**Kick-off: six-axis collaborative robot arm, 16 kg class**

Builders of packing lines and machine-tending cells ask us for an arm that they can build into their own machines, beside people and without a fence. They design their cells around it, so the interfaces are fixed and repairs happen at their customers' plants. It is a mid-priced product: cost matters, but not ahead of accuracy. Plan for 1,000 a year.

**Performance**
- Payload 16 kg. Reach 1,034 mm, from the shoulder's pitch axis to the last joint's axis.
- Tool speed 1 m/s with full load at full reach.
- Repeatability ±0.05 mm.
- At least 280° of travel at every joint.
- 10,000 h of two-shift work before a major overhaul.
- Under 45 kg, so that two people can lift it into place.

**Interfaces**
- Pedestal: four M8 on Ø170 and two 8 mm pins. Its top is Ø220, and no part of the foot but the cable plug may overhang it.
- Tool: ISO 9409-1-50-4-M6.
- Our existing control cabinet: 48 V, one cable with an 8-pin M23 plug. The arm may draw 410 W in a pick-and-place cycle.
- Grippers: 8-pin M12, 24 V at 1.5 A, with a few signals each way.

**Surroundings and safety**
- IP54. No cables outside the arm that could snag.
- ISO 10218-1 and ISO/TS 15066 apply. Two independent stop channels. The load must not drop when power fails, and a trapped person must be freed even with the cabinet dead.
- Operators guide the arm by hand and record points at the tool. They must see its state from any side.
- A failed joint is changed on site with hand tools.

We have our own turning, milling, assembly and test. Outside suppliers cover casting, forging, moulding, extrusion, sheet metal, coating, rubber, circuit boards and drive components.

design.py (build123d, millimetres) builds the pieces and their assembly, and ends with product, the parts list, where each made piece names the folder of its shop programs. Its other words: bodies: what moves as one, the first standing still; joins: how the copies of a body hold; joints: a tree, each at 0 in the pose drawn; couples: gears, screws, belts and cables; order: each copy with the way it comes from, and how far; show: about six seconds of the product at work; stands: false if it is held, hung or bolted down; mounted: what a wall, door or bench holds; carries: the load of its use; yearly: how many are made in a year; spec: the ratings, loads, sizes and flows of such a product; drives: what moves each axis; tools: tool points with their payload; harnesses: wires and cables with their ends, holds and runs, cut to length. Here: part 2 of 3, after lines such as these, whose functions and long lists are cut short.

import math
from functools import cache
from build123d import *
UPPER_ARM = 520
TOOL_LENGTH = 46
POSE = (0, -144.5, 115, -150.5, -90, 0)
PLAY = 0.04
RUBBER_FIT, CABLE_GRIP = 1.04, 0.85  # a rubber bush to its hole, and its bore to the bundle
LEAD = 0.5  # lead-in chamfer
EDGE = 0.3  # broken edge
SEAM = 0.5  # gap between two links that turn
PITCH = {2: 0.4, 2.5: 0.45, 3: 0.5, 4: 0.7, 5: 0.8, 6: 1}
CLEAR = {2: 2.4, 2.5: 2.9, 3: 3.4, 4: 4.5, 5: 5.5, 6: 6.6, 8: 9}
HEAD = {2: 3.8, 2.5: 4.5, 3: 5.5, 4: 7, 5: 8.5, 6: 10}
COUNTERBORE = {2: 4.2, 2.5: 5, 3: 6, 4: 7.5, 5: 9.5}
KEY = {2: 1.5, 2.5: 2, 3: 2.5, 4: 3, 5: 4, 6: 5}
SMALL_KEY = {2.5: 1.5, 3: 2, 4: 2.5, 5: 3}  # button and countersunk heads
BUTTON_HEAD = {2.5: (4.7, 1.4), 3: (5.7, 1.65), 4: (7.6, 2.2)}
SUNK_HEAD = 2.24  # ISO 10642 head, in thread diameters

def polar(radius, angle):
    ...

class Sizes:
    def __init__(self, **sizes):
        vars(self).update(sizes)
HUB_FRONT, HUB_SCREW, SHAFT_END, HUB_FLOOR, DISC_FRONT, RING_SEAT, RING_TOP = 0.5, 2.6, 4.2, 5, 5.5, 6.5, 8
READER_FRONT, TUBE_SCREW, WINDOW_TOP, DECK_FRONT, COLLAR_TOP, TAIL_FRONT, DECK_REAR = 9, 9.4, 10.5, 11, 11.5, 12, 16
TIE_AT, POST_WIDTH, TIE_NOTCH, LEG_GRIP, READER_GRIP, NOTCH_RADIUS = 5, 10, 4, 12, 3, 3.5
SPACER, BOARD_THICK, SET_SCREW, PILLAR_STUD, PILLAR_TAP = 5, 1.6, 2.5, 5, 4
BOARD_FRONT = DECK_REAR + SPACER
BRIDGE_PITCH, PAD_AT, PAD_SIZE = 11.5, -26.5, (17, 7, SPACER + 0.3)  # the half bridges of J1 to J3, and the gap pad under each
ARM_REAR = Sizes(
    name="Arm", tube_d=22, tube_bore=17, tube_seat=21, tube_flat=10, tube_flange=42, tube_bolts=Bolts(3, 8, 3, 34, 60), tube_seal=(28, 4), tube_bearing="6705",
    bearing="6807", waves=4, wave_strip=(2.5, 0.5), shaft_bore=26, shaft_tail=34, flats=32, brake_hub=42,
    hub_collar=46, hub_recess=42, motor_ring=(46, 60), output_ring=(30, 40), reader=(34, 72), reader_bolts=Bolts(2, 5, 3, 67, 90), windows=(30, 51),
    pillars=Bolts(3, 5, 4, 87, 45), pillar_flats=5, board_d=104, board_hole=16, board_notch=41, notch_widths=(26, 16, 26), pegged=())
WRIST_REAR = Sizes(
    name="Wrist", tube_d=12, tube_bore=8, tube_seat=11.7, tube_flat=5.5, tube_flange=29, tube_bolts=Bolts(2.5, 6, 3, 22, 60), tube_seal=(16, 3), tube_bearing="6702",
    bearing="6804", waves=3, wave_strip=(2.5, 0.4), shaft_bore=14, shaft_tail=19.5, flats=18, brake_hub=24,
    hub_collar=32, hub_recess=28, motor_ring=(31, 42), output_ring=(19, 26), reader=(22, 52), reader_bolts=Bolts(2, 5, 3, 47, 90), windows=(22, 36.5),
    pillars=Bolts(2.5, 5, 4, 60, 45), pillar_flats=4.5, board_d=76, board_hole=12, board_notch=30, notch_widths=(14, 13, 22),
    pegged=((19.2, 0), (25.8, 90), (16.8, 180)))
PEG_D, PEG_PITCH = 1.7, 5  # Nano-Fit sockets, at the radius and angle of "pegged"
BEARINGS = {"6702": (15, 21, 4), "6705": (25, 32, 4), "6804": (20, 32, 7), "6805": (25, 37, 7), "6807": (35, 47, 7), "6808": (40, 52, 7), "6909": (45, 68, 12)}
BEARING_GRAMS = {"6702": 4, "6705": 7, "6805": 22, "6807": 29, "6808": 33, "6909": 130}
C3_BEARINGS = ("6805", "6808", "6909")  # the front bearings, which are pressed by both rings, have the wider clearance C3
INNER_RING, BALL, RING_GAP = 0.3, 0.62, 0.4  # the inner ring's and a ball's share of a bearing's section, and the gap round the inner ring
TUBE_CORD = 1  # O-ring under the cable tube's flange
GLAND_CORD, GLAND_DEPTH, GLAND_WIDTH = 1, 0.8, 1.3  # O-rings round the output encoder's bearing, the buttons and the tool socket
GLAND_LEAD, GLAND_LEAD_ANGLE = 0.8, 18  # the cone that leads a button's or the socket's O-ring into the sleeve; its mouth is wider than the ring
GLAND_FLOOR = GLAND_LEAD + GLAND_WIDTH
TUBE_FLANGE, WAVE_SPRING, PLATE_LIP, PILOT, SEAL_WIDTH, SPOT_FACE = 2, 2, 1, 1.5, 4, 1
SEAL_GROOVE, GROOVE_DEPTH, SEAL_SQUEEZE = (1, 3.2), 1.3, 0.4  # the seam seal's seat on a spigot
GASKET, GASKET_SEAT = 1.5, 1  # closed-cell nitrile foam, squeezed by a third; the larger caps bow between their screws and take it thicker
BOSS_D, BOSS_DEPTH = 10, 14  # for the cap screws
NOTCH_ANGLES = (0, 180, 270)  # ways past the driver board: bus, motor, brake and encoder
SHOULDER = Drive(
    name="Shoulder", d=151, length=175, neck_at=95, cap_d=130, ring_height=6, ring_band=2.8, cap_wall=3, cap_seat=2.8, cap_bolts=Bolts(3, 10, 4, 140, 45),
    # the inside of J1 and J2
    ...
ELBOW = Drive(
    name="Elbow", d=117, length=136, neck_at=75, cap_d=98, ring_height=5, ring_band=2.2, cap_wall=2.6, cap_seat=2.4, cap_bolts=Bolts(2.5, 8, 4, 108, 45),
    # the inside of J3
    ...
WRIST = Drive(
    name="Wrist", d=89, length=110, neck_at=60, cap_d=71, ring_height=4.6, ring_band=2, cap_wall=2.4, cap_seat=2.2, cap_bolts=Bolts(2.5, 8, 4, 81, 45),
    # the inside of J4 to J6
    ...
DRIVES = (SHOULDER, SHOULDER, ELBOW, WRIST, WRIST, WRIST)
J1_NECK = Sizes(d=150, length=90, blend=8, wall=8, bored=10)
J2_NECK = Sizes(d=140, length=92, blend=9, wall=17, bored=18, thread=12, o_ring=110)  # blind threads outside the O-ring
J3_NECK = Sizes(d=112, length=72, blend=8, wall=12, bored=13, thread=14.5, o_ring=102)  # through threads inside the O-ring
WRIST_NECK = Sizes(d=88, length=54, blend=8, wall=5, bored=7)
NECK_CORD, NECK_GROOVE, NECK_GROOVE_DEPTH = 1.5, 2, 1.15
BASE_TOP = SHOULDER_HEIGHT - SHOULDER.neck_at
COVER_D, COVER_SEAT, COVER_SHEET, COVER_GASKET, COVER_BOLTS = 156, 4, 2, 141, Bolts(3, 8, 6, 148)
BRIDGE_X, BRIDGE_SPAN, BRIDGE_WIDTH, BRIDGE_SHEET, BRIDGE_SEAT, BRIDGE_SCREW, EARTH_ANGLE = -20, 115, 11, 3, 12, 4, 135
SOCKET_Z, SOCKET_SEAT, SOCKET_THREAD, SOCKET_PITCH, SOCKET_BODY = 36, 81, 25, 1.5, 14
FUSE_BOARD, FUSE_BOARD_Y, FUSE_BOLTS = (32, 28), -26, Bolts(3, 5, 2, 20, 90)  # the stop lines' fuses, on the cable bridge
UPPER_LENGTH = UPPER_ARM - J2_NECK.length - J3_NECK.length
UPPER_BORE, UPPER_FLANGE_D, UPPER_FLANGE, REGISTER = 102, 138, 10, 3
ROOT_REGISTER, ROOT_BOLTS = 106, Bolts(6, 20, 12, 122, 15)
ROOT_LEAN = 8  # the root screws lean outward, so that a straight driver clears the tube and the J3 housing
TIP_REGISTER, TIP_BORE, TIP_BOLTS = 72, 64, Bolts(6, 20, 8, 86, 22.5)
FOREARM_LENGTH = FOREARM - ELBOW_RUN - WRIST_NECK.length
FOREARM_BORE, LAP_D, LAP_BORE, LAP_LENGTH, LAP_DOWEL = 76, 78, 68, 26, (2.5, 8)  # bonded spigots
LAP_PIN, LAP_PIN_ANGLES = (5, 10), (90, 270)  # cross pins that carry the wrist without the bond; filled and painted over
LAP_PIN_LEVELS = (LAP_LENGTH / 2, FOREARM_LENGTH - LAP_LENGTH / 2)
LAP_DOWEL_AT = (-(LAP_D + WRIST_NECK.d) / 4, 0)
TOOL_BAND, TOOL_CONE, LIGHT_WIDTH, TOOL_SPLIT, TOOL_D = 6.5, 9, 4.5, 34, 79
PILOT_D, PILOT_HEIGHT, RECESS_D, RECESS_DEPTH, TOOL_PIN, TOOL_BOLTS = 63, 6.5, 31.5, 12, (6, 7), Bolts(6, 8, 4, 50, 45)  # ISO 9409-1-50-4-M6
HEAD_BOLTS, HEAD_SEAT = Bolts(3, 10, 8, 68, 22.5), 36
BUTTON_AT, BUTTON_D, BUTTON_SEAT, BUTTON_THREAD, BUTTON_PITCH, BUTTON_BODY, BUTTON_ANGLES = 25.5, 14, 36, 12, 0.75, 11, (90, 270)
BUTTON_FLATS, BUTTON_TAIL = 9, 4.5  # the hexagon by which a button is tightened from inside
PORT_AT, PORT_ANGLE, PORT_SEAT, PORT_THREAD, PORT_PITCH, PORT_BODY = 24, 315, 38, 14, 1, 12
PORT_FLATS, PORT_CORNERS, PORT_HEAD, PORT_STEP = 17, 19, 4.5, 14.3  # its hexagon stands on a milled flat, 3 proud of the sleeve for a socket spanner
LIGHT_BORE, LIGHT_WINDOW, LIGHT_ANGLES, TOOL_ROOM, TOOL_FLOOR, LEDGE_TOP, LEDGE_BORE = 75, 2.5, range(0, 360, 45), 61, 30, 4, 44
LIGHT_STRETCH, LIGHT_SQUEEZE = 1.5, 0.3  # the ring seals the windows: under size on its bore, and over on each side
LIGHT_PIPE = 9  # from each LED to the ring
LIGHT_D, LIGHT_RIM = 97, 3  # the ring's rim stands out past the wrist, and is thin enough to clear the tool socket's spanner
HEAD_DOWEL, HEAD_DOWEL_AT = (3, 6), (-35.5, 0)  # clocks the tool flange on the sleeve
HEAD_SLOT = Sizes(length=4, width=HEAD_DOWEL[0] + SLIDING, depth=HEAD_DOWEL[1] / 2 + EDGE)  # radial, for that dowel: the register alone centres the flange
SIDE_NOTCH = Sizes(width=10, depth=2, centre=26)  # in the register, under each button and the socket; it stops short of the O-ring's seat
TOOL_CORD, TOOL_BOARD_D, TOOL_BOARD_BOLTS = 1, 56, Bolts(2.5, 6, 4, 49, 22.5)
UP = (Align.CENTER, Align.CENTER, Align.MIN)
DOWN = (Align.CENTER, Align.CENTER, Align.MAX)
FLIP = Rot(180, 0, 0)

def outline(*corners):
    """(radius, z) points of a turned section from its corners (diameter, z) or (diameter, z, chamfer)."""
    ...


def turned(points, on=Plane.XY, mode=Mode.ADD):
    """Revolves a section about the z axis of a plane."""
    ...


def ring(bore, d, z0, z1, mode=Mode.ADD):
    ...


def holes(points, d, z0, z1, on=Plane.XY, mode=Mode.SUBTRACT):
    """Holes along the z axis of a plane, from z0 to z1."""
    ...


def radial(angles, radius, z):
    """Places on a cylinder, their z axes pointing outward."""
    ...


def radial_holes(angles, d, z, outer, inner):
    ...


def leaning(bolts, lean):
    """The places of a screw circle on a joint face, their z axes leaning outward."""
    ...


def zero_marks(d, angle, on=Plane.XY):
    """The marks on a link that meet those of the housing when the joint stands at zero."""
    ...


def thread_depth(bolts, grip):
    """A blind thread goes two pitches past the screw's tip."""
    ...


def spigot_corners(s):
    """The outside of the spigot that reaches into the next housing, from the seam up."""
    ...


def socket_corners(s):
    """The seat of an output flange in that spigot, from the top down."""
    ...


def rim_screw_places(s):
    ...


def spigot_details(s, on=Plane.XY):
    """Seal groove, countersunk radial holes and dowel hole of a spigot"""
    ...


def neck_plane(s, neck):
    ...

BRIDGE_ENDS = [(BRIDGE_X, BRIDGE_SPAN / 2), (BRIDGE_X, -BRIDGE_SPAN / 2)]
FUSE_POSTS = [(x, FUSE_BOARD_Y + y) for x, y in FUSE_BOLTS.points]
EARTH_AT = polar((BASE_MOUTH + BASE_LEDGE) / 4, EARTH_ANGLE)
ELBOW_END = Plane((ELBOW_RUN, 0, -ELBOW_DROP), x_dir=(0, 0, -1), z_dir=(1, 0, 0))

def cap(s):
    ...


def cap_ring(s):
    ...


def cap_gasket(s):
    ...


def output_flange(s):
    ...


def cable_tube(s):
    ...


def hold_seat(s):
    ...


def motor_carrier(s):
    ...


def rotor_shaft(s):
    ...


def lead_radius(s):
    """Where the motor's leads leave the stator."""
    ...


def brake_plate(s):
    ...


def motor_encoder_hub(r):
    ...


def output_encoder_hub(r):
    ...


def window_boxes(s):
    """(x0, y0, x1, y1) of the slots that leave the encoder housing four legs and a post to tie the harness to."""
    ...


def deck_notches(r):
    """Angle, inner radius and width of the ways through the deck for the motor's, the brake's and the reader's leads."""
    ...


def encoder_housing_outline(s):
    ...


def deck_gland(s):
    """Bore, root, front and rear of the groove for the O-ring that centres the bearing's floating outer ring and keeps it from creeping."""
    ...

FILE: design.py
def encoder_housing(s):
    """A cup on the brake plate's pilot. Its deck centres the reader and the output ring's bearing, and leads the driver's heat to the motor carrier.
    With its four screws out it lifts off that bearing, reader and all, and lays the hubs' set screws and the brake open."""
    r, front, rear = s.rear, s.brake_rear + DECK_FRONT, s.brake_rear + DECK_REAR
    with BuildPart() as piece:
        turned(encoder_housing_outline(s))
        ring(*deck_gland(s), Mode.SUBTRACT)
        for x0, y0, x1, y1 in window_boxes(s):
            with Locations((x0, y0, s.plate_rim)):
                Box(x1 - x0, y1 - y0, s.brake_rear + WINDOW_TOP - s.plate_rim, align=Align.MIN, mode=Mode.SUBTRACT)
        with BuildSketch(Plane.XY.offset(s.plate_rim)):
            for angle, radius, width in deck_notches(r):
                with PolarLocations(radius, 1, angle):
                    RectangleRounded(s.cup_d / 2, width, NOTCH_RADIUS, align=(Align.MIN, Align.CENTER))
        extrude(amount=rear - s.plate_rim, mode=Mode.SUBTRACT)
        for bolts, face, grip in ((s.cup_bolts, s.plate_rim, LEG_GRIP), (r.reader_bolts, front, READER_GRIP)):
            holes(bolts.points, CLEAR[bolts.m], face, rear)
            holes(bolts.points, COUNTERBORE[bolts.m], face + grip, rear)
        holes(r.pillars.points, r.pillars.m, rear, rear - PILLAR_STUD - 1)
    return piece.part


def driver_board(s):
    r = s.rear
    with BuildPart() as piece:
        with BuildSketch():
            Circle(r.board_d / 2)
            Circle(r.board_hole / 2, mode=Mode.SUBTRACT)
            with Locations(*s.cap_bolts.points):
                Circle(BOSS_D / 2 + 1, mode=Mode.SUBTRACT)
            for angle, width in zip(NOTCH_ANGLES, r.notch_widths):
                with PolarLocations(r.board_notch + 10, 1, angle):
                    RectangleRounded(20, width, 2, mode=Mode.SUBTRACT)
        extrude(amount=BOARD_THICK)
        holes(r.pillars.points, r.pillars.m + 0.2, 0, BOARD_THICK)
        for radius, angle in r.pegged:
            holes([(radius, PEG_PITCH / 2), (radius, -PEG_PITCH / 2)], PEG_D, 0, BOARD_THICK, Plane.XY.rotated((0, 0, angle)))
    return piece.part


# ---------------------------------------------------------------- the same pieces in each size


def make_shoulder_cap():
    return cap(SHOULDER)


def make_shoulder_cap_ring():
    return cap_ring(SHOULDER)


def make_shoulder_cap_gasket():
    return cap_gasket(SHOULDER)


def make_shoulder_output_flange():
    return output_flange(SHOULDER)


def make_shoulder_cable_tube():
    return cable_tube(SHOULDER)


def make_shoulder_motor_carrier():
    return motor_carrier(SHOULDER)


def make_shoulder_rotor_shaft():
    return rotor_shaft(SHOULDER)


def make_shoulder_brake_plate():
    return brake_plate(SHOULDER)


def make_shoulder_encoder_housing():
    return encoder_housing(SHOULDER)


def make_elbow_cap():
    return cap(ELBOW)


def make_elbow_cap_ring():
    return cap_ring(ELBOW)


def make_elbow_cap_gasket():
    return cap_gasket(ELBOW)


def make_elbow_output_flange():
    return output_flange(ELBOW)


def make_elbow_cable_tube():
    return cable_tube(ELBOW)


def make_elbow_motor_carrier():
    return motor_carrier(ELBOW)


def make_elbow_rotor_shaft():
    return rotor_shaft(ELBOW)


def make_elbow_brake_plate():
    return brake_plate(ELBOW)


def make_elbow_encoder_housing():
    return encoder_housing(ELBOW)


def make_wrist_cap():
    return cap(WRIST)


def make_wrist_cap_ring():
    return cap_ring(WRIST)


def make_wrist_cap_gasket():
    return cap_gasket(WRIST)


def make_wrist_output_flange():
    return output_flange(WRIST)


def make_wrist_cable_tube():
    return cable_tube(WRIST)


def make_wrist_motor_carrier():
    return motor_carrier(WRIST)


def make_wrist_rotor_shaft():
    return rotor_shaft(WRIST)


def make_wrist_brake_plate():
    return brake_plate(WRIST)


def make_wrist_encoder_housing():
    return encoder_housing(WRIST)


def make_arm_motor_encoder_hub():
    return motor_encoder_hub(ARM_REAR)


def make_arm_output_encoder_hub():
    return output_encoder_hub(ARM_REAR)


def make_arm_driver_board():
    return driver_board(SHOULDER)


def make_elbow_driver_board():
    return driver_board(ELBOW)


def make_wrist_motor_encoder_hub():
    return motor_encoder_hub(WRIST_REAR)


def make_wrist_output_encoder_hub():
    return output_encoder_hub(WRIST_REAR)


def make_wrist_driver_board():
    return driver_board(WRIST)


# ---------------------------------------------------------------- tool head


SIDE_SEATS = [*[("button", a, BUTTON_AT, BUTTON_SEAT, BUTTON_THREAD, BUTTON_PITCH) for a in BUTTON_ANGLES], ("socket", PORT_ANGLE, PORT_AT, PORT_SEAT, PORT_THREAD, PORT_PITCH)]
BUTTON_SPOT = BUTTON_D + 0.5


def gland(thread):
    """The neck under the head of a button or socket, and the bore round its O-ring"""
    neck = thread - GLAND_CORD
    return neck, neck + 2 * GLAND_DEPTH


def gland_outline(thread):
    """That bore with its lead-in, from the seat down. Tumbling rounds the lead-in's edges"""
    bore = gland(thread)[1]
    mouth = bore + 2 * GLAND_LEAD * math.tan(math.radians(GLAND_LEAD_ANGLE))
    return outline((0, 0), (mouth, 0), (bore, -GLAND_LEAD), (bore, -GLAND_FLOOR), (0, -GLAND_FLOOR))


def groove_corners(thread):
    """From the thread of a button or socket to its head: the groove that keeps its O-ring past the lead-in"""
    neck = gland(thread)[0]
    return [(thread, -GLAND_FLOOR), (neck, -GLAND_FLOOR), (neck, -GLAND_LEAD), (thread, -GLAND_LEAD), (thread, 0)]


def tool_sleeve_outline():
    return outline((TOOL_ROOM, -TOOL_SPLIT, 1.4 * TOOL_CORD), (TOOL_D, -TOOL_SPLIT), (TOOL_D, -TOOL_CONE), (WRIST_NECK.d, -TOOL_BAND), (WRIST_NECK.d, -SEAM), *spigot_corners(WRIST),
                   *socket_corners(WRIST), (WRIST.port_bore, -LEDGE_TOP), (LEDGE_BORE, -LEDGE_TOP), (LEDGE_BORE, -TOOL_CONE), (TOOL_ROOM, -TOOL_CONE))


def make_tool_sleeve():
    with BuildPart() as piece:
        turned(tool_sleeve_outline())
        spigot_details(WRIST)
        zero_marks(WRIST_NECK.d, 0)
        holes([HEAD_DOWEL_AT], HEAD_DOWEL[0], -TOOL_SPLIT, HEAD_DOWEL[1] / 2 - TOOL_SPLIT)
        ring(LIGHT_BORE, TOOL_D, -TOOL_CONE - LIGHT_WIDTH, -TOOL_CONE, Mode.SUBTRACT)
        radial_holes(LIGHT_ANGLES, LIGHT_WINDOW, -TOOL_CONE - LIGHT_WIDTH / 2, LIGHT_BORE / 2, TOOL_ROOM / 2 - 1)
        holes(HEAD_BOLTS.points, HEAD_BOLTS.m, -TOOL_SPLIT, -TOOL_SPLIT + thread_depth(HEAD_BOLTS, HEAD_SEAT - TOOL_SPLIT))
        holes(TOOL_BOARD_BOLTS.points, TOOL_BOARD_BOLTS.m, -TOOL_CONE, -LEDGE_TOP)
        radial_holes(BUTTON_ANGLES, BUTTON_SPOT, -BUTTON_AT, TOOL_D / 2, BUTTON_SEAT)
        with Locations(Rot(0, 0, PORT_ANGLE) * Pos(PORT_SEAT, 0, -PORT_STEP)):
            Box(PORT_HEAD, TOOL_D, TOOL_SPLIT, align=(Align.MIN, Align.CENTER, Align.MAX), mode=Mode.SUBTRACT)
        for _, angle, at, seat, thread, _ in SIDE_SEATS:
            turned(gland_outline(thread), Plane(radial([angle], seat, -at)[0]), Mode.SUBTRACT)
            radial_holes([angle], thread, -at, seat, TOOL_ROOM / 2 - 2)
    return piece.part


def tool_flange_outline():
    face, step, floor, register = -TOOL_LENGTH, PILOT_HEIGHT - TOOL_LENGTH, RECESS_DEPTH - TOOL_LENGTH, TOOL_ROOM - PLAY
    return outline((0, floor), (RECESS_D, floor), (RECESS_D, face, LEAD), (PILOT_D, face, LEAD), (PILOT_D, step), (TOOL_D, step, 1), (TOOL_D, -TOOL_SPLIT),
                   (register, -TOOL_SPLIT), (register, -TOOL_FLOOR, LEAD), (0, -TOOL_FLOOR))


def make_tool_flange():
    face = -TOOL_LENGTH
    with BuildPart() as piece:
        turned(tool_flange_outline())
        holes(TOOL_BOLTS.points, TOOL_BOLTS.m, face, face + TOOL_BOLTS.length)
        holes([(-TOOL_BOLTS.circle / 2, 0)], TOOL_PIN[0], face, face + TOOL_PIN[1])
        holes(HEAD_BOLTS.points, CLEAR[HEAD_BOLTS.m], face, -TOOL_SPLIT)
        holes(HEAD_BOLTS.points, COUNTERBORE[HEAD_BOLTS.m], face, -HEAD_SEAT)
        with BuildSketch(Plane.XY.offset(-TOOL_SPLIT)), Locations(HEAD_DOWEL_AT):
            SlotOverall(HEAD_SLOT.length, HEAD_SLOT.width)
        extrude(amount=-HEAD_SLOT.depth, mode=Mode.SUBTRACT)
        with BuildSketch(Plane.XY.offset(-TOOL_FLOOR)):
            for _, angle, *_ in SIDE_SEATS:
                SlotCenterPoint(polar(TOOL_ROOM / 2, angle), polar(SIDE_NOTCH.centre, angle), SIDE_NOTCH.width)
        extrude(amount=-SIDE_NOTCH.depth, mode=Mode.SUBTRACT)
    return piece.part


def make_light_ring():
    bore, z0, z1 = LIGHT_BORE - LIGHT_STRETCH, -LIGHT_SQUEEZE, LIGHT_WIDTH + LIGHT_SQUEEZE
    with BuildPart() as piece:
        turned(outline((bore + 0.1, z0), (TOOL_D, z0), (TOOL_D, 0), (LIGHT_D, 0), (LIGHT_D - 0.2, LIGHT_RIM), (TOOL_D, LIGHT_RIM), (TOOL_D - 0.2, z1), (bore, z1)))
    return piece.part


def make_tool_board():
    with BuildPart() as piece:
        ring(WRIST_REAR.board_hole, TOOL_BOARD_D, 0, BOARD_THICK)
        holes([(x, -y) for x, y in TOOL_BOARD_BOLTS.points], TOOL_BOARD_BOLTS.m + 0.2, 0, BOARD_THICK)
    return piece.part


# ---------------------------------------------------------------- bought units


def flexspline(s):
    """The gear's fixed part: hat-shaped flexspline on the outer ring of the crossed roller bearing, ordered with its holes tapped."""
    rear, (o_bore, cord) = s.gear_rear, s.o_ring
    with BuildPart() as piece:
        turned(outline((s.race_d, s.race_front), (s.gear_d - PLAY, s.race_front, LEAD), (s.gear_d - PLAY, rear, LEAD), (s.race_d, rear, EDGE), (s.race_d, rear - 2), (s.flex_d, rear - 2),
                       (s.flex_d, s.gear_front + 1), (s.flex_d + 1.4, s.gear_front + 1), (s.flex_d + 1.4, rear - 2.7), (s.race_d, rear - 2.7)))
        ring(o_bore - 0.3 * cord, o_bore + 2.4 * cord, rear - 0.8 * cord, rear, Mode.SUBTRACT)
        for bolts in (s.gear_bolts, s.hold_bolts):
            holes(bolts.points, bolts.m, s.race_front, rear)
    return piece.part


def circular_spline(s):
    """The gear's output: toothed ring on the inner ring of the crossed roller bearing."""
    o_bore, cord = s.spline_ring
    with BuildPart() as piece:
        turned(outline((s.flex_d + 1.8, s.gear_front), (s.spline_d - PLAY, s.gear_front, LEAD), (s.spline_d - PLAY, s.race_front), (s.race_d - 0.1, s.race_front),
                       (s.race_d - 0.1, s.gear_rear - 3), (s.flex_d + 4, s.gear_rear - 3), (s.flex_d + 4, s.race_front), (s.flex_d + 1.8, s.race_front)))
        ring(o_bore - 0.3 * cord, o_bore + 2.4 * cord, s.gear_front, s.gear_front + 0.8 * cord, Mode.SUBTRACT)
        holes(s.output_bolts.points, s.output_bolts.m, s.gear_front, s.race_front)
    return piece.part


def wave_generator(s):
    seat, web, rear = BEARINGS[s.bearing][0], s.shaft_front - s.cam_web, s.shaft_front + 3
    with BuildPart() as piece:
        turned(outline((s.rear.shaft_bore, web), (seat + 2, web), (seat + 2, s.gear_front + 1.5), (s.flex_d - 0.1, s.gear_front + 1.5, EDGE), (s.flex_d - 0.1, rear, EDGE),
                       (seat, rear, EDGE), (seat, s.shaft_front), (s.rear.shaft_bore, s.shaft_front)))
        holes(s.cam_bolts.points, CLEAR[s.cam_bolts.m], web, s.shaft_front)
    return piece.part


def stator(s):
    """Laminations with potted end windings."""
    with BuildPart() as piece:
        turned(outline((s.stator_bore + 3, s.stator_front), (s.stator_d - PLAY, s.stator_front, LEAD), (s.stator_d - PLAY, s.stator_rear), (s.stator_bore + 3, s.stator_rear),
                       (s.stator_bore, s.rotor_rear), (s.stator_bore, s.rotor_front)))
    return piece.part


def plain_ring(bore, d, z0, z1):
    with BuildPart() as piece:
        ring(bore, d, z0, z1)
    return piece.part


def rotor(s):
    return plain_ring(s.rotor_bore, s.stator_bore - 1, s.rotor_front, s.rotor_rear)


def ball_track(number):
    """The radii of the balls' circle and of a ball."""
    bore, d, _ = BEARINGS[number]
    return (bore + d) / 4, BALL * (d - bore) / 4


def inner_ring(number):
    (bore, d, width), (circle, ball) = BEARINGS[number], ball_track(number)
    with BuildPart() as piece:
        ring(bore, bore + INNER_RING * (d - bore), 0, width)
        with Locations((0, 0, width / 2)):
            Torus(circle, ball + PLAY, mode=Mode.SUBTRACT)
    return piece.part


def outer_ring(number, recess=0):
    bore, d, width = BEARINGS[number]
    inside = bore + INNER_RING * (d - bore) + RING_GAP
    with BuildPart() as piece:
        turned(outline((inside, 0), (d, 0, EDGE), (d, width, EDGE), (inside, width)))
        if recess:
            for z in (0, width - recess):
                ring(bore, d - INNER_RING * (d - bore), z, z + recess, Mode.SUBTRACT)
        with Locations((0, 0, width / 2)):
            Torus(*ball_track(number))
    return piece.part


def split_ring(bore, size):
    with BuildPart() as piece:
        ring(bore, bore + 2 * size.width, 0, size.thick)
        Box(bore, size.split, size.thick, align=(Align.MIN, Align.CENTER, Align.MIN), mode=Mode.SUBTRACT)
    return piece.part


def snap_ring(s):
    return split_ring(s.bore_ring.root - 2 * s.bore_ring.width, s.bore_ring)


def shaft_snap_ring(s):
    return split_ring(s.shaft_ring.root, s.shaft_ring)


def wave_spring(r):
    radius, strip, rise = BEARINGS[r.bearing][1] / 2 - 1.5, r.wave_strip, WAVE_SPRING / 2 - 0.1
    with BuildPart() as piece:
        for angle in range(0, 360, 15):
            with BuildSketch(Plane((*polar(radius, angle), WAVE_SPRING / 2 + polar(rise, r.waves * angle)[0]), x_dir=polar(1, angle), z_dir=polar(1, angle + 90))):
                Rectangle(*strip)
        loft(ruled=True)
    return piece.part


def brake(s):
    """Coil body, armature and cover plate round the slot in which the disc runs."""
    bore, slot, rear = s.rear.brake_hub + 2, s.brake_bolts.circle - s.brake_bolts.m - 2, s.brake_rear
    with BuildPart() as piece:
        turned(outline((bore, s.plate_rear), (s.brake_d, s.plate_rear, EDGE), (s.brake_d, rear, EDGE), (bore, rear), (bore, rear - 1.5), (slot, rear - 1.5), (slot, rear - 3.7), (bore, rear - 3.7)))
        holes(s.brake_bolts.points, CLEAR[s.brake_bolts.m], s.plate_rear, rear)
    return piece.part


def brake_disc(s):
    with BuildPart() as piece:
        holes([(0, 0)], s.rear.brake_hub, s.brake_rear - 9, s.brake_rear - 1, mode=Mode.ADD)
        holes([(0, 0)], s.brake_bolts.circle - s.brake_bolts.m - 3, s.brake_rear - 3.6, s.brake_rear - 1.6, mode=Mode.ADD)
        with BuildSketch(Plane.XY.offset(s.plate_rear)):
            Circle(s.rear.shaft_tail / 2)
            Rectangle(s.rear.brake_hub, s.rear.flats + PLAY, mode=Mode.INTERSECT)
        extrude(amount=s.brake_length, mode=Mode.SUBTRACT)
    return piece.part


def encoder_reader(r):
    with BuildPart() as piece:
        ring(*r.reader, READER_FRONT, DECK_FRONT)
        holes(r.reader_bolts.points, r.reader_bolts.m, READER_FRONT, DECK_FRONT)
    return piece.part


def shaft_seal(s):
    shaft, z = BEARINGS[s.bearing][0], s.nose
    with BuildPart() as piece:
        turned(outline((s.seal_d - 2, z), (s.seal_d + 0.1, z), (s.seal_d + 0.1, z + SEAL_WIDTH, LEAD), (shaft + 2, z + SEAL_WIDTH), (shaft - 0.3, z + 1), (shaft + 1.5, z + 0.5),
                       (shaft + 3.5, z + SEAL_WIDTH - 1), (s.seal_d - 2, z + SEAL_WIDTH - 1)))
    return piece.part


def tube_seal(r):
    """Turns with the rotor shaft; its lip runs on the cable tube and faces the gear."""
    (d, width), tube = r.tube_seal, r.tube_d
    with BuildPart() as piece:
        turned(outline((d - 1.2, 0), (d + 0.1, 0), (d + 0.1, width, EDGE), (tube + 1, width), (tube - 0.3, 0.8), (tube + 1, 0.4), (tube + 2, width - 1), (d - 1.2, width - 1)))
    return piece.part


def make_gap_pad():
    with BuildPart() as piece:
        Box(*PAD_SIZE, align=UP)
    return piece.part


def make_light_pipe():
    with BuildPart() as piece:
        Cylinder((LIGHT_WINDOW - PLAY) / 2, LIGHT_PIPE, align=DOWN)
    return piece.part


def seam_seal(s):
    """Its heel is stretched onto the groove's floor, and its lip runs in the housing's bore."""
    root, lip, (z0, z1) = s.spigot_d - 2 * GROOVE_DEPTH - SEAL_SQUEEZE, s.gear_d + SEAL_SQUEEZE, SEAL_GROOVE
    with BuildPart() as piece:
        turned(outline((root, z0 + 0.1), (root + 2, z0 + 0.1), (lip, z0 + 0.3), (lip, z0 + 1), (root + 2, z1 - 0.1), (root, z1 - 0.1)))
    return piece.part


def o_ring(bore, cord):
    with BuildPart() as piece:
        Torus((bore + cord) / 2, cord / 2)
    return piece.part


def grommet(r):
    with BuildPart() as piece:
        turned(outline((r.tube_bore - 1.6, -4), (RUBBER_FIT * r.tube_bore, -4, EDGE), (RUBBER_FIT * r.tube_bore, 0), (r.tube_seat, 0), (r.tube_seat, 1, EDGE), (r.tube_bore - 1.6, 1, LEAD)))
    return piece.part


def lead_bush(s):
    """Slit, so that it goes round the motor's leads; it lines their hole in the brake plate."""
    return plain_ring(s.lead_hole - 1, RUBBER_FIT * s.lead_hole, s.carrier_rear, s.plate_rear)


def cable_bush(r, bore):
    """A slit rubber bush in a board's centre hole, which grips the harness."""
    hole, lip = r.board_hole, 1.2
    with BuildPart() as piece:
        turned(outline((bore, -lip, EDGE), (hole, -lip), (hole + 1, 0), (hole, 0), (hole, BOARD_THICK), (hole + 3, BOARD_THICK), (hole + 3, BOARD_THICK + lip, EDGE), (bore, BOARD_THICK + lip, EDGE)))
    return piece.part


def pillar(r, length):
    m = r.pillars.m
    with BuildPart() as piece:
        with BuildSketch():
            RegularPolygon(r.pillar_flats / 2, 6, major_radius=False)
        extrude(amount=length)
        Cylinder(m / 2, PILLAR_STUD, align=DOWN)
        holes([(0, 0)], m, length, length - PILLAR_TAP)
    return piece.part


def make_base_socket():
    with BuildPart() as piece:
        turned(outline((0, -SOCKET_BODY), (SOCKET_THREAD, -SOCKET_BODY, LEAD), (SOCKET_THREAD, 0), (23, 0), (23, 16, LEAD), (20, 16), (20, 5), (0, 5)))
        with BuildSketch():
            RegularPolygon(13.5, 6, major_radius=False)
        extrude(amount=4)
        holes([polar(6, 45 * k) for k in range(8)], 2, 5, 13, mode=Mode.ADD)
    return piece.part

def make_tool_socket():
    with BuildPart() as piece:
        turned(outline((0, -PORT_BODY), (PORT_THREAD, -PORT_BODY, LEAD), *groove_corners(PORT_THREAD), (PORT_CORNERS, 0), (PORT_CORNERS, PORT_HEAD, LEAD),
                       (12, PORT_HEAD), (12, PORT_HEAD - 8.5), (8.2, PORT_HEAD - 8.5), (8.2, PORT_HEAD - 0.5), (0, PORT_HEAD - 0.5)))
        with BuildSketch():
            Circle(PORT_CORNERS)
            RegularPolygon(PORT_FLATS / 2, 6, major_radius=False, rotation=30, mode=Mode.SUBTRACT)
        extrude(amount=PORT_HEAD, mode=Mode.SUBTRACT)
        holes([(0, 0), *[polar(2.75, 360 * k / 7) for k in range(7)]], 0.9, PORT_HEAD - 6.5, PORT_HEAD)
    return piece.part


def make_button():
    with BuildPart() as piece:
        tail = BUTTON_TAIL - BUTTON_BODY
        turned(outline((0, tail), (BUTTON_THREAD, tail, LEAD), *groove_corners(BUTTON_THREAD), (BUTTON_D, 0), (BUTTON_D, 1.5, LEAD),
                       (10, 1.5), (10, 1), (9.4, 1), (9.4, 1.5), (0, 1.5)))
        with BuildSketch(Plane.XY.offset(tail)):
            RegularPolygon(BUTTON_FLATS / 2, 6, major_radius=False)
        extrude(amount=-BUTTON_TAIL)
    return piece.part


def hex_socket(key, top, depth):
    extrude(Face(Wire.make_polygon([(*polar(key / math.sqrt(3), 60 * k), top) for k in range(6)])), -depth, mode=Mode.SUBTRACT)


def cap_screw(m, length):
    with BuildPart() as piece:
        Cylinder(HEAD[m] / 2, m, align=UP)
        Cylinder(m / 2, length, align=DOWN)
        hex_socket(KEY[m], m, 0.55 * m)
    return piece.part


def button_screw(m, length):
    d, height = BUTTON_HEAD[m]
    with BuildPart() as piece:
        with BuildSketch(Plane.XZ):
            with BuildLine():
                Polyline((m / 2, height), (0, height), (0, -length), (m / 2, -length), (m / 2, 0), (d / 2, 0), (d / 2, 0.2))
                RadiusArc((m / 2, height), (d / 2, 0.2), m)
            make_face()
        revolve(axis=Axis.Z)
        hex_socket(SMALL_KEY[m], height, 0.7 * height)
    return piece.part


def sunk_screw(m, length):
    with BuildPart() as piece:
        turned(outline((0, 0), (0, -length), (m, -length), (m, (m - SUNK_HEAD * m) / 2), (SUNK_HEAD * m, 0)))
        hex_socket(SMALL_KEY[m], 0, 0.4 * m)
    return piece.part


def set_screw(m, length):
    with BuildPart() as piece:
        Cylinder(m / 2, length, align=DOWN)
        hex_socket(m / 2, 0, 1.2)
    return piece.part


def dowel(d, length):
    with BuildPart() as piece:
        Cylinder(d / 2, length, align=UP)
        chamfer(piece.edges().filter_by(GeomType.CIRCLE), EDGE)
    return piece.part


# ---------------------------------------------------------------- where the joints stand

# Each joint has two frames on its seam: that of its housing and that of its output.
OUT_1 = Pos(0, 0, BASE_TOP)
CASE_1 = OUT_1 * Rot(0, 0, 90 + POSE[0])
OUT_2 = CASE_1 * neck_plane(SHOULDER, J1_NECK).location
CASE_2 = OUT_2 * Rot(0, 0, 90 + POSE[1])
UPPER_PLACE = CASE_2 * neck_plane(SHOULDER, J2_NECK).location
CASE_3 = UPPER_PLACE * Pos(0, 0, UPPER_LENGTH) * FLIP * neck_plane(ELBOW, J3_NECK).location.inverse()
OUT_3 = CASE_3 * Rot(0, 0, 180 + POSE[2])
FOREARM_PLACE = OUT_3 * ELBOW_END.location
FROM_WRIST_NECK = neck_plane(WRIST, WRIST_NECK).location.inverse()
CASE_4 = FOREARM_PLACE * Pos(0, 0, FOREARM_LENGTH) * FLIP * FROM_WRIST_NECK
OUT_4 = CASE_4 * Rot(0, 0, -90 - POSE[3])
CASE_5 = OUT_4 * FROM_WRIST_NECK
OUT_5 = CASE_5 * Rot(0, 0, -POSE[4])
CASE_6 = OUT_5 * FROM_WRIST_NECK
OUT_6 = CASE_6 * Rot(0, 0, -POSE[5])
CASES = (CASE_1, CASE_2, CASE_3, CASE_4, CASE_5, CASE_6)
OUTPUTS = (OUT_1, OUT_2, OUT_3, OUT_4, OUT_5, OUT_6)
LINKS = ("base", "shoulder", "upper arm", "forearm", "wrist 1", "wrist 2", "tool")
AXES = ("J1", "J2", "J3", "J4", "J5", "J6")


def spot(frame, x, y, z):
    return [round(v, 3) for v in (frame * Pos(x, y, z)).position]


def way(frame, x=0, y=0, z=1):
    return [round(v, 6) for v in (frame * Pos(x, y, z)).position - frame.position]


# ---------------------------------------------------------------- parts list, places and order of assembly

WHITE, ORANGE, SILVER = "#f4f4f2 paint", "#ff5a3c plastic", "aluminium"
CASTING, BAR, SHEET = "aluminium A356", "aluminium 6061-T6", "aluminium 5052-H32"  # the castings are hardened to T6 before they are machined
# Screws are class 12.9 and carry a patch of thread locker; they are listed by their standard alone
STANDARDS = {"Cap screw": "ISO4762", "Button screw": "ISO7380", "Sunk screw": "ISO10642", "Set screw": "ISO4026"}
BUNDLES = {"Shoulder": 4, "Elbow": 3.1, "Wrist": 2.9}  # across the harness in each cable tube
BUSH_BORES = {name: round(CABLE_GRIP * d, 1) for name, d in BUNDLES.items()}
pieces, places, joins, order = {}, {}, [], []
bodies = {link: [] for link in LINKS}


def made(name, material, finish, folder=None):
    pieces[name] = {"folder": folder or name.lower().replace(" ", "_"), "material": material, "finish": finish}
    return name


def bought(name, what, material=None, finish=None, **more):
    pieces[name] = {"bought": what, **({"material": material, "finish": finish or material} if material else {}), **more}
    return name


def tapped(bolts, z0, z1):
    return [{"male": False, "d": bolts.m, "pitch": PITCH[bolts.m], "from": [x, y, z0], "to": [x, y, z1]} for x, y in bolts.points]


def threaded(d, pitch, z0, z1, male=True):
    return [{"male": male, "d": d, "pitch": pitch, "from": [0, 0, z0], "to": [0, 0, z1]}]


def copy(name, body, place):
    places.setdefault(name, []).append(place)
    bodies.setdefault(body, []).append(f"{name}-{len(places[name])}")
    return bodies[body][-1]


def put(copies, frame=None, side=1, travel=200):
    """A step in which the copies come along the z axis of the frame, from that side."""
    step = {"put": [copies] if isinstance(copies, str) else list(copies)}
    return step | ({"from": way(frame, z=side), "travel": travel} if frame else {})


def group(name, *steps):
    order.append({"group": name, "steps": list(steps)})
    return "@" + name


def screw(kind, m, length, body, place):
    return copy(bought(f"{kind} M{m}x{length}", f"{STANDARDS[kind]} M{m}x{length}"), body, place)


def screws(kind, bolts, body, frame, z, side=1, travel=200):
    """The step that drives a screw circle whose heads bear at z."""
    turn = Rot(0, 0, 0) if side > 0 else FLIP
    return put([screw(kind, bolts.m, bolts.length, body, frame * Pos(x, y, z) * turn) for x, y in bolts.points], frame, side, travel)


def pin(size, body, frame, at, z, pressed_in, side=1):
    """The step that drives a dowel half way into a joint face."""
    d, length = size
    name = copy(bought(f"Dowel {d}x{length}", f"ISO2338 {d}x{length}"), body, frame * Pos(*at, z - length / 2))
    joins.append([name, pressed_in, "press"])  # m6 in a reamed H7 hole is only a light drive fit; the mating piece shuts the pin in
    return put(name, frame, side, 60)


def bearing(number, fixed, turning, place):
    bore, d, width = BEARINGS[number]
    names, clearance = [], " C3" if number in C3_BEARINGS else ""
    for part, body, share in (("inner", turning, 0.2), ("outer", fixed, 0.8)):
        name = f"Bearing {number} {part} ring"
        if number in BEARING_GRAMS:
            bought(name, f"sealed ball bearing {number}-2RS{clearance}, {bore} x {d} x {width}", "steel", grams=round(share * BEARING_GRAMS[number]))
        else:
            bought(name, f"BEARING {number}")
        names.append(copy(name, body, place))
    return names


def circlip(name, seat, size):
    what = f"snap ring (circlip) without lugs for a {seat}, section {size.width} x {size.thick}, groove {size.root} x {size.groove} to {size.standard}"
    return bought(name, what, "spring steel", "blackened steel", flexible=True)


def cartridge(k):
    """Builds the drive of joint k on the bench, and returns the names of its main copies."""
    s, case, out, axis = DRIVES[k], CASES[k], OUTPUTS[k], AXES[k]
    r, n, spin = s.rear, s.name, f"{axis} rotor"
    fixed, driven = (LINKS[k + 1], LINKS[k]) if s is SHOULDER else (LINKS[k], LINKS[k + 1])
    behind, behind_out = case * Pos(0, 0, s.brake_rear), out * Pos(0, 0, s.brake_rear)

    motor = f"frameless brushless motor {s.stator_d} x {s.stator_length}, 48 V, {s.motor}, with a 10k thermistor in its winding"
    carrier = copy(made(f"{n} motor carrier", BAR, SILVER), fixed, case)
    coils = copy(bought(f"{n} stator", motor, "steel", "copper", grams=s.grams["stator"]), fixed, case)
    magnets = copy(bought(f"{n} rotor", motor, "steel", "blackened steel", grams=s.grams["rotor"]), spin, case)
    shaft = copy(made(f"{n} rotor shaft", "alloy steel 42CrMo4", "steel"), spin, case)
    front = bearing(s.bearing, fixed, spin, case * Pos(0, 0, s.bearing_front))
    rear = bearing(r.bearing, fixed, spin, case * Pos(0, 0, s.bearing_rear))
    seal = copy(bought(f"{n} shaft seal", f"radial shaft seal {BEARINGS[s.bearing][0]} x {s.seal_d} x {SEAL_WIDTH}", "rubber NBR", "black rubber"), fixed, case)
    inner_seal = copy(bought(f"{r.name} tube seal", "radial shaft seal {} x {} x {}".format(r.tube_d, *r.tube_seal), "rubber NBR", "black rubber"), spin, case * Pos(0, 0, s.shaft_front))
    clip = copy(circlip(f"{n} snap ring", f"{BEARINGS[s.bearing][1]} mm bore", s.bore_ring), fixed, case * Pos(0, 0, s.snap_at))
    shaft_clip = copy(circlip(f"{n} shaft snap ring", f"{BEARINGS[s.bearing][0]} mm shaft", s.shaft_ring), spin, case * Pos(0, 0, s.bearing_front) * FLIP)
    spring = copy(bought(f"{r.name} wave spring", f"wave spring washer for bearing {r.bearing}, free height 3.8, working height {WAVE_SPRING}", "spring steel", "steel", flexible=True), fixed, case * Pos(0, 0, s.plate_rear - PLATE_LIP - WAVE_SPRING))
    plate = copy(made(f"{n} brake plate", BAR, SILVER), fixed, case)
    liner = copy(bought(f"{n} lead bush", f"slit cable bush for a {s.lead_hole} mm hole", "silicone", "black rubber"), fixed, case * Pos(-lead_radius(s), 0, 0))

    gear = f"strain wave reducer size {s.gear}, ratio 100, hollow hat type with crossed roller bearing"
    gear_threads = tapped(s.gear_bolts, s.gear_rear, s.race_front) + tapped(s.hold_bolts, s.gear_rear, s.race_front)
    flex = copy(bought(f"{n} flexspline", gear, "steel", grams=s.grams["flexspline"], threads=gear_threads), fixed, case)
    spline = copy(bought(f"{n} circular spline", gear, "steel", "blackened steel", grams=s.grams["spline"], threads=tapped(s.output_bolts, s.gear_front, s.race_front)), driven, out)
    cam = copy(bought(f"{n} wave generator", gear, "steel", grams=s.grams["cam"]), spin, case)
    cord = copy(bought(f"{n} O-ring", "ORING {}x{}".format(*s.o_ring)), fixed, case * Pos(0, 0, s.gear_rear - 0.4 * s.o_ring[1]))
    front_cord = copy(bought(f"{n} spline O-ring", "ORING {}x{}".format(*s.spline_ring)), driven, out * Pos(0, 0, s.gear_front + 0.4 * s.spline_ring[1]))
    tube_cord = copy(bought(f"{r.name} tube O-ring", f"ORING {r.tube_d}x{TUBE_CORD}"), driven, out * Pos(0, 0, s.flange_front + 0.4 * TUBE_CORD))
    flange = copy(made(f"{n} output flange", *(("aluminium 7075-T6", SILVER) if s is WRIST else ("steel C45", "blackened steel"))), driven, out)
    tube = copy(made(f"{n} cable tube", BAR, SILVER), driven, out)
    guard = bought(f"{r.name} grommet", f"tube end grommet for a {r.tube_bore} mm bore", "rubber NBR", "black rubber")
    guards = [copy(guard, driven, out * Pos(0, 0, s.flange_front - TUBE_FLANGE) * FLIP), copy(guard, driven, behind_out * Pos(0, 0, DECK_REAR))]

    # Through the gear the brake holds 1.7 times the load at full stretch or more, and stops the arm under the gear's limit of momentary torque.
    holding = f"spring-applied hollow brake {s.brake_d} x {s.brake_length}, {s.brake}, 48 V, 8 W to lift and 2 W to hold"
    coil = copy(bought(f"{n} brake", holding, "steel", "zinc steel", grams=s.grams["brake"]), fixed, case)
    disc = copy(bought(f"{n} brake disc", holding, "steel", "blackened steel", grams=s.grams["disc"]), spin, case)

    encoder = f"dual magnetic ring encoder {r.reader[1]} mm, 20 bit absolute, SPI, 3.3 V"
    hub = copy(made(f"{r.name} motor encoder hub", BAR, SILVER), spin, behind)
    hub_out = copy(made(f"{r.name} output encoder hub", BAR, SILVER), driven, behind_out)
    code = copy(bought(f"{r.name} motor encoder ring", "magnetic code ring {} x {}".format(*r.motor_ring), "steel", "blackened steel"), spin, behind)
    code_out = copy(bought(f"{r.name} output encoder ring", "magnetic code ring {} x {}".format(*r.output_ring), "steel", "blackened steel"), driven, behind_out)
    reader = copy(bought(f"{r.name} encoder reader", encoder, "FR4", "green plastic", threads=tapped(r.reader_bolts, DECK_FRONT, READER_FRONT)), fixed, behind)
    cup = copy(made(f"{n} encoder housing", BAR, SILVER), fixed, case)
    steady = bearing(r.tube_bearing, fixed, driven, behind * Pos(0, 0, TAIL_FRONT))
    steady_d, _, *groove = deck_gland(s)
    steady_cord = copy(bought(f"{r.name} bearing O-ring", f"ORING {steady_d}x{GLAND_CORD}"), fixed, case * Pos(0, 0, sum(groove) / 2))
    m = r.pillars.m
    spacer = bought(f"{r.name} spacer", f"hexagon spacer M{m} x {SPACER}, male-female", "brass",
                    threads=threaded(m, PITCH[m], 0, -PILLAR_STUD) + threaded(m, PITCH[m], SPACER, SPACER - PILLAR_TAP, male=False))

    hub_screw, tube_screw = behind * radial([90], r.flats / 2 + 6, HUB_SCREW)[0], behind_out * radial([90], r.tube_flat + 4, TUBE_SCREW)[0]
    # Each ring of the front bearing lies between a shoulder and a snap ring, and it takes the wave generator's thrust both ways. The rear outer ring slides, and the wave spring preloads both bearings through it.
    # The shaft's snap ring goes on ahead of the seal, over a thin sleeve that covers the seal's track.
    joins.extend([[coils, carrier, "glue"], [magnets, shaft, "glue"], [code, hub, "glue"], [code_out, hub_out, "glue"],
                  [seal, carrier, "press"], [inner_seal, shaft, "press"], [liner, plate, "press"], *[[g, tube, "press"] for g in guards],
                  [front[0], shaft, "press"], [rear[0], shaft, "press"], [front[1], carrier, "press"], [steady[0], hub_out, "press"]])
    turning = group(f"{axis} rotor", put(shaft), put(inner_seal, case, -1), put(magnets, case), put(rear, case))
    gearing = group(f"{axis} gear", put([flex, spline, cam]), put(cord, case), put(front_cord, case, -1))
    reading = group(f"{axis} reader", put(cup), put(steady_cord, case), put(reader, case, -1), screws("Cap screw", r.reader_bolts, fixed, behind, DECK_FRONT + READER_GRIP))
    drive = group(
        f"{axis} drive", put(carrier), put(front, case), put(clip, case), put(coils, case), put(turning, case), put(shaft_clip, case, -1), put(seal, case, -1),
        put(spring, case), put(plate, case), put(liner, case), screws("Cap screw", s.plate_bolts, fixed, case, s.plate_rim),
        put(gearing, case, -1), screws("Cap screw", s.hold_bolts, fixed, case, hold_seat(s)), screws("Cap screw", s.cam_bolts, spin, case, s.shaft_front - s.cam_web, -1),
        put(flange, out, -1), screws("Cap screw", s.output_bolts, driven, out, s.flange_front, -1),
        put(tube_cord, out, -1), put(tube, out, -1), screws("Button screw", r.tube_bolts, driven, out, s.flange_front - TUBE_FLANGE, -1), put(guards[0], out, -1),
        put([coil, disc], case), screws("Cap screw", s.brake_bolts, fixed, case, s.brake_rear),
        put(hub, case), put(screw("Set screw", SET_SCREW, 6, spin, hub_screw), hub_screw), put(code, case),
        put(group(f"{axis} output ring", put(hub_out), put(code_out, case), put(steady, case)), case),
        put(screw("Set screw", SET_SCREW, 4, driven, tube_screw), tube_screw), put(guards[1], case),
        put(reading, case), screws("Cap screw", s.cup_bolts, fixed, case, s.plate_rim + LEG_GRIP),
        put([copy(spacer, fixed, behind * Pos(x, y, DECK_REAR)) for x, y in r.pillars.points], case))
    return Sizes(s=s, axis=axis, case=case, out=out, fixed=fixed, driven=driven, spin=spin, drive=drive, stator=coils, rotor=magnets, cam=cam, spline=spline, brake=coil, reader=reader,
                 cup=cup)


def seat(j, link):
    """Steps that fix a drive's output flange in the spigot of a link."""
    s = j.s
    seal = copy(bought(f"{s.name} seam seal", f"rotary lip seal for a {s.gear_d} mm bore, outward sealing", "rubber NBR", "black rubber"), j.driven, j.out)
    rim = [j.out * place for place in rim_screw_places(s)]
    return [put(seal, j.out), pin(s.dowel, j.driven, j.out, s.dowel_at, s.flange_front, link), put(j.drive, j.out),
            *[put(screw("Sunk screw", s.rim_bolts.m, s.rim_bolts.length, j.driven, place), place, travel=40) for place in rim]]


def close_in(j):
    """Steps that screw a drive to its housing from the cap side and fit its board."""
    s, r = j.s, j.s.rear
    level = j.case * Pos(0, 0, s.brake_rear + BOARD_FRONT)
    j.board = copy(made(f"{s.board} driver board", "FR4", "green plastic"), j.fixed, level)
    j.bush = copy(bought(f"{s.name} cable bush", f"slit strain relief grommet, hole {r.board_hole}, grips {BUSH_BORES[s.name]} mm", "rubber NBR", "black rubber"), j.fixed, level)
    pads = []
    if s is not WRIST:  # a wrist's bridge loses only 1 W
        pad = bought("Gap pad", "soft thermal pad {} x {} x 6, 6 W/m K".format(*PAD_SIZE), "silicone", "#8f9aa6 plastic")
        pads = [copy(pad, j.fixed, level * Pos(PAD_AT, row * BRIDGE_PITCH, -SPACER)) for row in (-1, 0, 1)]
        joins.extend([pad, j.cup, "glue"] for pad in pads)
    return [screws("Cap screw", s.gear_bolts, j.fixed, j.case, s.shoulder_top - SPOT_FACE), *[put(pad, j.case) for pad in pads],
            put(j.board, j.case), screws("Button screw", r.pillars, j.fixed, level, BOARD_THICK), put(j.bush, j.case)]


def cap_off(j):
    s, top = j.s, j.case * Pos(0, 0, j.s.length)
    gasket = copy(made(f"{s.name} cap gasket", "foam", "black rubber"), j.fixed, top)
    disc = copy(made(f"{s.name} cap", "PC-ABS", "#f4f4f2 plastic"), j.fixed, top)
    name = made("White cap ring", "PC-ABS", "#f4f4f2 plastic", "wrist_cap_ring") if j.axis == "J5" else made(f"{s.name} cap ring", "PC-ABS", ORANGE)
    rim = copy(name, j.fixed, top)
    joins.append([disc, rim, "glue"])
    return [put(gasket, top, travel=40), put(group(f"{j.axis} cap", put(disc), put(rim, top)), top, travel=40), screws("Button screw", s.cap_bolts, j.fixed, top, s.cap_seat, travel=40)]


J1, J2, J3, J4, J5, J6 = JOINTS = [cartridge(k) for k in range(6)]
FLOOR = Location()
SOCKET_PLACE = radial([180], SOCKET_SEAT, SOCKET_Z)[0]
BUTTON_PLACES = [OUT_6 * place for place in radial(BUTTON_ANGLES, BUTTON_SEAT, -BUTTON_AT)]
PORT_PLACE = OUT_6 * radial([PORT_ANGLE], PORT_SEAT, -PORT_AT)[0]
FUSE_PLACE = Pos(BRIDGE_X, FUSE_BOARD_Y, BRIDGE_SEAT + SPACER)
TOOL_BOARD_PLACE = OUT_6 * Pos(0, 0, -TOOL_CONE) * FLIP
PIPE_PLACES = [OUT_6 * place for place in radial(LIGHT_ANGLES, LIGHT_BORE / 2 - 0.1, -TOOL_CONE - LIGHT_WIDTH / 2)]
CROSS_PIN_PLACES = [FOREARM_PLACE * place for z in LAP_PIN_LEVELS for place in radial(LAP_PIN_ANGLES, WRIST_NECK.d / 2 - LAP_PIN[1], z)]

base = copy(made("Base", CASTING, WHITE), "base", FLOOR)
base_socket = copy(bought("Base socket", "M23 panel socket, 8 pins, 30 A, M25 x 1.5 body, with leads", "brass", "chrome", grams=70, threads=threaded(SOCKET_THREAD, SOCKET_PITCH, 0, -SOCKET_BODY)), "base", SOCKET_PLACE)
bridge = copy(made("Cable bridge", SHEET, SILVER), "base", Pos(BRIDGE_X, 0, BRIDGE_SEAT - BRIDGE_SHEET))
fuse_board = copy(made("Stop fuse board", "FR4", "green plastic"), "base", FUSE_PLACE)
earth_screw = screw("Button screw", BRIDGE_SCREW, 8, "base", Pos(*EARTH_AT, BRIDGE_SEAT) * FLIP)
housings = [copy(made(name, CASTING, WHITE), j.fixed, j.case) for name, j in zip(("J1 housing", "J2 housing", "J3 housing", "J4 housing", "Wrist housing", "Wrist housing"), JOINTS)]
upper_tube = copy(made("Upper arm tube", CASTING, WHITE), "upper arm", UPPER_PLACE)
root_seal = copy(bought("Root O-ring", f"ORING {J2_NECK.o_ring}x{NECK_CORD}"), "upper arm", UPPER_PLACE * Pos(0, 0, -NECK_GROOVE_DEPTH / 2))
tip_seal = copy(bought("Tip O-ring", f"ORING {J3_NECK.o_ring}x{NECK_CORD}"), "upper arm", UPPER_PLACE * Pos(0, 0, UPPER_LENGTH + NECK_GROOVE_DEPTH / 2))
collar = copy(made("Collar", "TPE", "#a9abad plastic"), "upper arm", UPPER_PLACE)
elbow = copy(made("Elbow", CASTING, WHITE), "forearm", OUT_3)
forearm_tube = copy(made("Forearm tube", BAR, WHITE), "forearm", FOREARM_PLACE)
sleeve = copy(made("Tool sleeve", BAR, SILVER), "tool", OUT_6)
tool_flange = copy(made("Tool flange", BAR, SILVER), "tool", OUT_6)
tool_seal = copy(bought("Tool O-ring", f"ORING {TOOL_ROOM}x{TOOL_CORD}"), "tool", OUT_6 * Pos(0, 0, 0.4 * TOOL_CORD - TOOL_SPLIT))
light_ring = copy(made("Light ring", "silicone", "#a4a6a8 plastic"), "tool", TOOL_BOARD_PLACE)
tool_board = copy(made("Tool board", "FR4", "green plastic"), "tool", TOOL_BOARD_PLACE)
bought("Button", "sealed push button 12 mm, 24 V 0.1 A, screw-in with a hexagon at the back, with leads", "stainless steel 304", "aluminium", grams=6, threads=threaded(BUTTON_THREAD, BUTTON_PITCH, 0, -BUTTON_BODY))
buttons = [copy("Button", "tool", place) for place in BUTTON_PLACES]
tool_socket = copy(bought("Tool socket", "M12 panel socket, A-coded, 8 pins, 2 A, M14 x 1 body, 17 across flats, with leads", "brass", "chrome", grams=12, threads=threaded(PORT_THREAD, PORT_PITCH, 0, -PORT_BODY)), "tool", PORT_PLACE)
side_seals = [copy(bought(f"{what.capitalize()} O-ring", f"ORING {gland(thread)[0]}x{GLAND_CORD}"), "tool", place * Pos(0, 0, GLAND_WIDTH / 2 - GLAND_FLOOR))
              for (what, *_, thread, _), place in zip(SIDE_SEATS, (*BUTTON_PLACES, PORT_PLACE))]
bought("Light pipe", f"light pipe {LIGHT_WINDOW} x {LIGHT_PIPE}", "acrylic", "clear")
pipes = [copy("Light pipe", "tool", place) for place in PIPE_PLACES]
bought("Cross pin", "ISO2338 {}x{}".format(*LAP_PIN), "steel", WHITE)
cross_pins = [copy("Cross pin", "forearm", place) for place in CROSS_PIN_PLACES]
joins += [[pipe, sleeve, "glue"] for pipe in pipes] + [[cross_pin, forearm_tube, "press"] for cross_pin in cross_pins]
joins += [[collar, upper_tube, "press"], [forearm_tube, elbow, "glue"], [forearm_tube, housings[3], "glue"]]  # the collar grips by its stretch

upper_arm = group(
    "upper arm", put(housings[2]), pin(ELBOW.dowel, "upper arm", UPPER_PLACE, (-TIP_BOLTS.circle / 2, 0), UPPER_LENGTH, housings[2], -1),
    put(tip_seal, UPPER_PLACE, -1), put(upper_tube, UPPER_PLACE, -1),
    tip_screws := screws("Cap screw", TIP_BOLTS, "upper arm", UPPER_PLACE, UPPER_LENGTH - UPPER_FLANGE, -1, UPPER_ARM))
tool_drive = group(
    "J6 drive on the tool sleeve", put(sleeve), pin(HEAD_DOWEL, "tool", OUT_6, HEAD_DOWEL_AT, -TOOL_SPLIT, sleeve, -1), *seat(J6, sleeve),
    *[put(pipe, place, travel=40) for pipe, place in zip(pipes, PIPE_PLACES)])
# Buttons and socket are tightened onto their O-rings with thread locker, to 1 and 3 N m, before their leads are plugged in.
side_steps = [put(group(f"{part} with its O-ring", put(part), put(cord, place, -1, 40)), place, travel=40)
              for part, cord, place in zip((*buttons, tool_socket), side_seals, (*BUTTON_PLACES, PORT_PLACE))]
wrist_2 = group(
    "J6 with the J5 drive", put(housings[5]), put(tool_drive, CASE_6, -1), *close_in(J6),
    put(tool_board, TOOL_BOARD_PLACE), screws("Button screw", TOOL_BOARD_BOLTS, "tool", OUT_6, -TOOL_CONE - BOARD_THICK, -1),
    put(tool_bush := copy("Wrist cable bush", "tool", TOOL_BOARD_PLACE), TOOL_BOARD_PLACE),
    put(light_ring, TOOL_BOARD_PLACE), *side_steps,
    put(tool_seal, OUT_6, -1), put(tool_flange, OUT_6, -1), screws("Cap screw", HEAD_BOLTS, "tool", OUT_6, -HEAD_SEAT, -1), *seat(J5, housings[5]))
wrist_1 = group("J5 with the J4 drive", put(housings[4]), put(wrist_2, CASE_5, -1), *close_in(J5), *seat(J4, housings[4]))
forearm_link = group(  # bonded, pinned and proof-loaded as one part before any drive goes on
    "forearm link", put(housings[3]), pin(LAP_DOWEL, "forearm", FOREARM_PLACE, LAP_DOWEL_AT, FOREARM_LENGTH, housings[3], -1), put(forearm_tube, FOREARM_PLACE, -1),
    put(group("elbow", put(elbow), pin(LAP_DOWEL, "forearm", FOREARM_PLACE, LAP_DOWEL_AT, 0, elbow)), FOREARM_PLACE, -1),
    *[put(cross_pin, place, travel=40) for cross_pin, place in zip(cross_pins, CROSS_PIN_PLACES)])
forearm = group("forearm with the J3 drive", put(forearm_link), put(wrist_1, CASE_4, -1), *close_in(J4), *seat(J3, elbow))
fused_bridge = group(
    "bridge with the stop fuses", put(bridge), put([copy("Arm spacer", "base", Pos(BRIDGE_X + x, y, BRIDGE_SEAT)) for x, y in FUSE_POSTS], FLOOR),
    put(fuse_board, FLOOR), screws("Button screw", FUSE_BOLTS, "base", FUSE_PLACE, BOARD_THICK))
root_screw_places = [UPPER_PLACE * place * Pos(0, 0, UPPER_FLANGE) for place in leaning(ROOT_BOLTS, ROOT_LEAN)]

steps = [
    put(base), put(base_socket, SOCKET_PLACE, travel=60), put(earth_screw, FLOOR, -1), put(fused_bridge, FLOOR, -1),
    put([screw("Button screw", BRIDGE_SCREW, 10, "base", Pos(x, y, BRIDGE_SEAT - BRIDGE_SHEET) * FLIP) for x, y in BRIDGE_ENDS], FLOOR, -1),
    *seat(J1, base), put(housings[0], CASE_1), *close_in(J1),
    *seat(J2, housings[0]), put(housings[1], CASE_2), *close_in(J2),
    pin(SHOULDER.dowel, "upper arm", UPPER_PLACE, (-ROOT_BOLTS.circle / 2, 0), 0, housings[1]), put(root_seal, UPPER_PLACE), put(upper_arm, UPPER_PLACE),
    *[put(screw("Cap screw", ROOT_BOLTS.m, ROOT_BOLTS.length, "upper arm", place), place, travel=UPPER_ARM) for place in root_screw_places],
    put(collar, UPPER_PLACE, travel=UPPER_ARM),  # it is stretched over the J3 housing one end at a time, not pushed straight on
    put(forearm, CASE_3, -1, 400), *close_in(J3),
    *[step for j in JOINTS for step in cap_off(j)],
    put(copy(made("Base gasket", "foam", "black rubber"), "base", Pos(0, 0, COVER_SEAT + GASKET_SEAT - GASKET)), FLOOR, -1),
    put(copy(made("Base cover", SHEET, SILVER), "base", Pos(0, 0, COVER_SEAT - COVER_SHEET)), FLOOR, -1),
    screws("Button screw", COVER_BOLTS, "base", FLOOR, COVER_SEAT - COVER_SHEET, -1),
]
order += steps

# ---------------------------------------------------------------- wiring
#
# Rails    48 V from the control cabinet's 42 A supply at the base socket, from driver to driver: 8.5 A on average, 12 A without end, 30 A for the second that a fast lift takes.
#          With the rated load the tool moves at 1 m/s at most, which takes 10 A; the controller slows joints that would pass 30 A together. The cabinet burns off braking power.
#          Its resistor holds the rail under 51 V, and a suppressor on each driver and on the tool board takes the spikes.
#          3.3 V, 0.3 A, made on each board by a 100 V converter for its controller, encoder and lights. 24 V, 1.5 A, made on the tool board for the tool socket.
# Fuses    12 A slow in the cabinet for the AWG16 up to J3. 5 A slow at J3's outlet for the AWG20 and AWG22 from there to the tool board.
#          2 A at the tool board's 3 A plug, 0.5 A before each brake's leads, and an electronic one of 1.6 A before the tool socket.
#          0.25 A fast in each stop line, on the board in the base: AWG16 from the socket to there, AWG26 behind it.
# Motors   each on the three-phase bridge of its joint's driver (socket J3), by its own leads: 17.5, 12 or 3.8 A. Their back EMF at full speed is 41, 39 and 38 V.
#          While a joint's controller is in reset, all six transistors of its bridge are off and its brake is shut.
# Heat     a thermistor in each winding (socket J8, in the wrist J6) and one in each bridge. The controller slows the cycle from 90 C in a winding or 80 C in a bridge, and stops it at 120 or 100 C.
# Brakes   each between a high-side and a low-side switch of its driver (J5), by its own leads: 48 V and 0.17 A for 0.2 s, then chopped to half, 2 W. They close without power, in 30 ms against the rail.
#          The controller reads the coil's voltage and current, and tries both switches before it lifts a brake.
# Release  a button under each cap lifts that joint's brake while it is held, whatever the stop lines do, and leaves the bridge off. Prop the arm first; a live controller lets it go in steps of 1 degree.
#          The rail stays on in a stop. With the cabinet dead, a 48 V battery on pins 1 and 2 of the base socket feeds it.
# Encoders motor and output ring of each joint on one reader, on its driver's SPI socket (J4).
# Stop     STOP_A and STOP_B carry 48 V from two contacts of the cabinet's safety relay to every driver. The stop button has the motors ramp down, and the relay then opens both.
#          A opens the brake's high side and B its low side, and either alone takes the torque off 0.1 s later. A joint's controller can only read them. The tool keeps its power.
# Plugs    all solder-cup plugs are fitted and tested on the bench. Only the wrist's crimp housings go on after threading.
# Bus      CAN FD, ended with 120 ohms on the tool board. The bus wires are fine-stranded torsion wire, twisted together and without a jacket.
# Tool     two buttons (J3, J4) and the M12 socket (J2) on the tool board. The earth wire ends on a screw of its own in the base.

COLOURS = ("red", "black", "yellow", "green", "white", "brown", "blue", "grey")
LINK_WIRES = (("AWG16", 12), ("AWG16", 10), ("AWG16", 7), ("AWG20", 4), ("AWG22", 3), ("AWG22", 2), ("AWG22", 1))  # supply pair and its amps, base to tool
MOTOR_WIRES = {"Shoulder": "AWG14 PTFE", "Elbow": "AWG16 PTFE", "Wrist": "AWG22 PTFE"}
CUT = {  # free lengths
    "inlet": 55, "earth": 70, "to fuses": 60, "from fuses": 60, "base": 250, "shoulder": 230, "upper arm": 105, "tube": 342, "tube end": 60, "forearm": 550, "wrist 1": 140, "wrist 2": 140, "tool": 115, "tool board": 33,
    "Arm J1": 33, "Arm J2": 32, "Arm J6": 35, "Arm J7": 37, "Wrist J1": 27, "Wrist J2": 22, "Arm encoder": 26, "Wrist encoder": 25, "tool socket": 30, "button": 30,
    "Shoulder motor": 76, "Elbow motor": 60, "Wrist motor": 55, "Shoulder brake": 55, "Elbow brake": 45, "Wrist brake": 45,
    "Shoulder thermistor": 70, "Elbow thermistor": 60, "Wrist thermistor": 55}


def socket(board, ref, **more):
    return {"board": board, "ref": ref, **more}
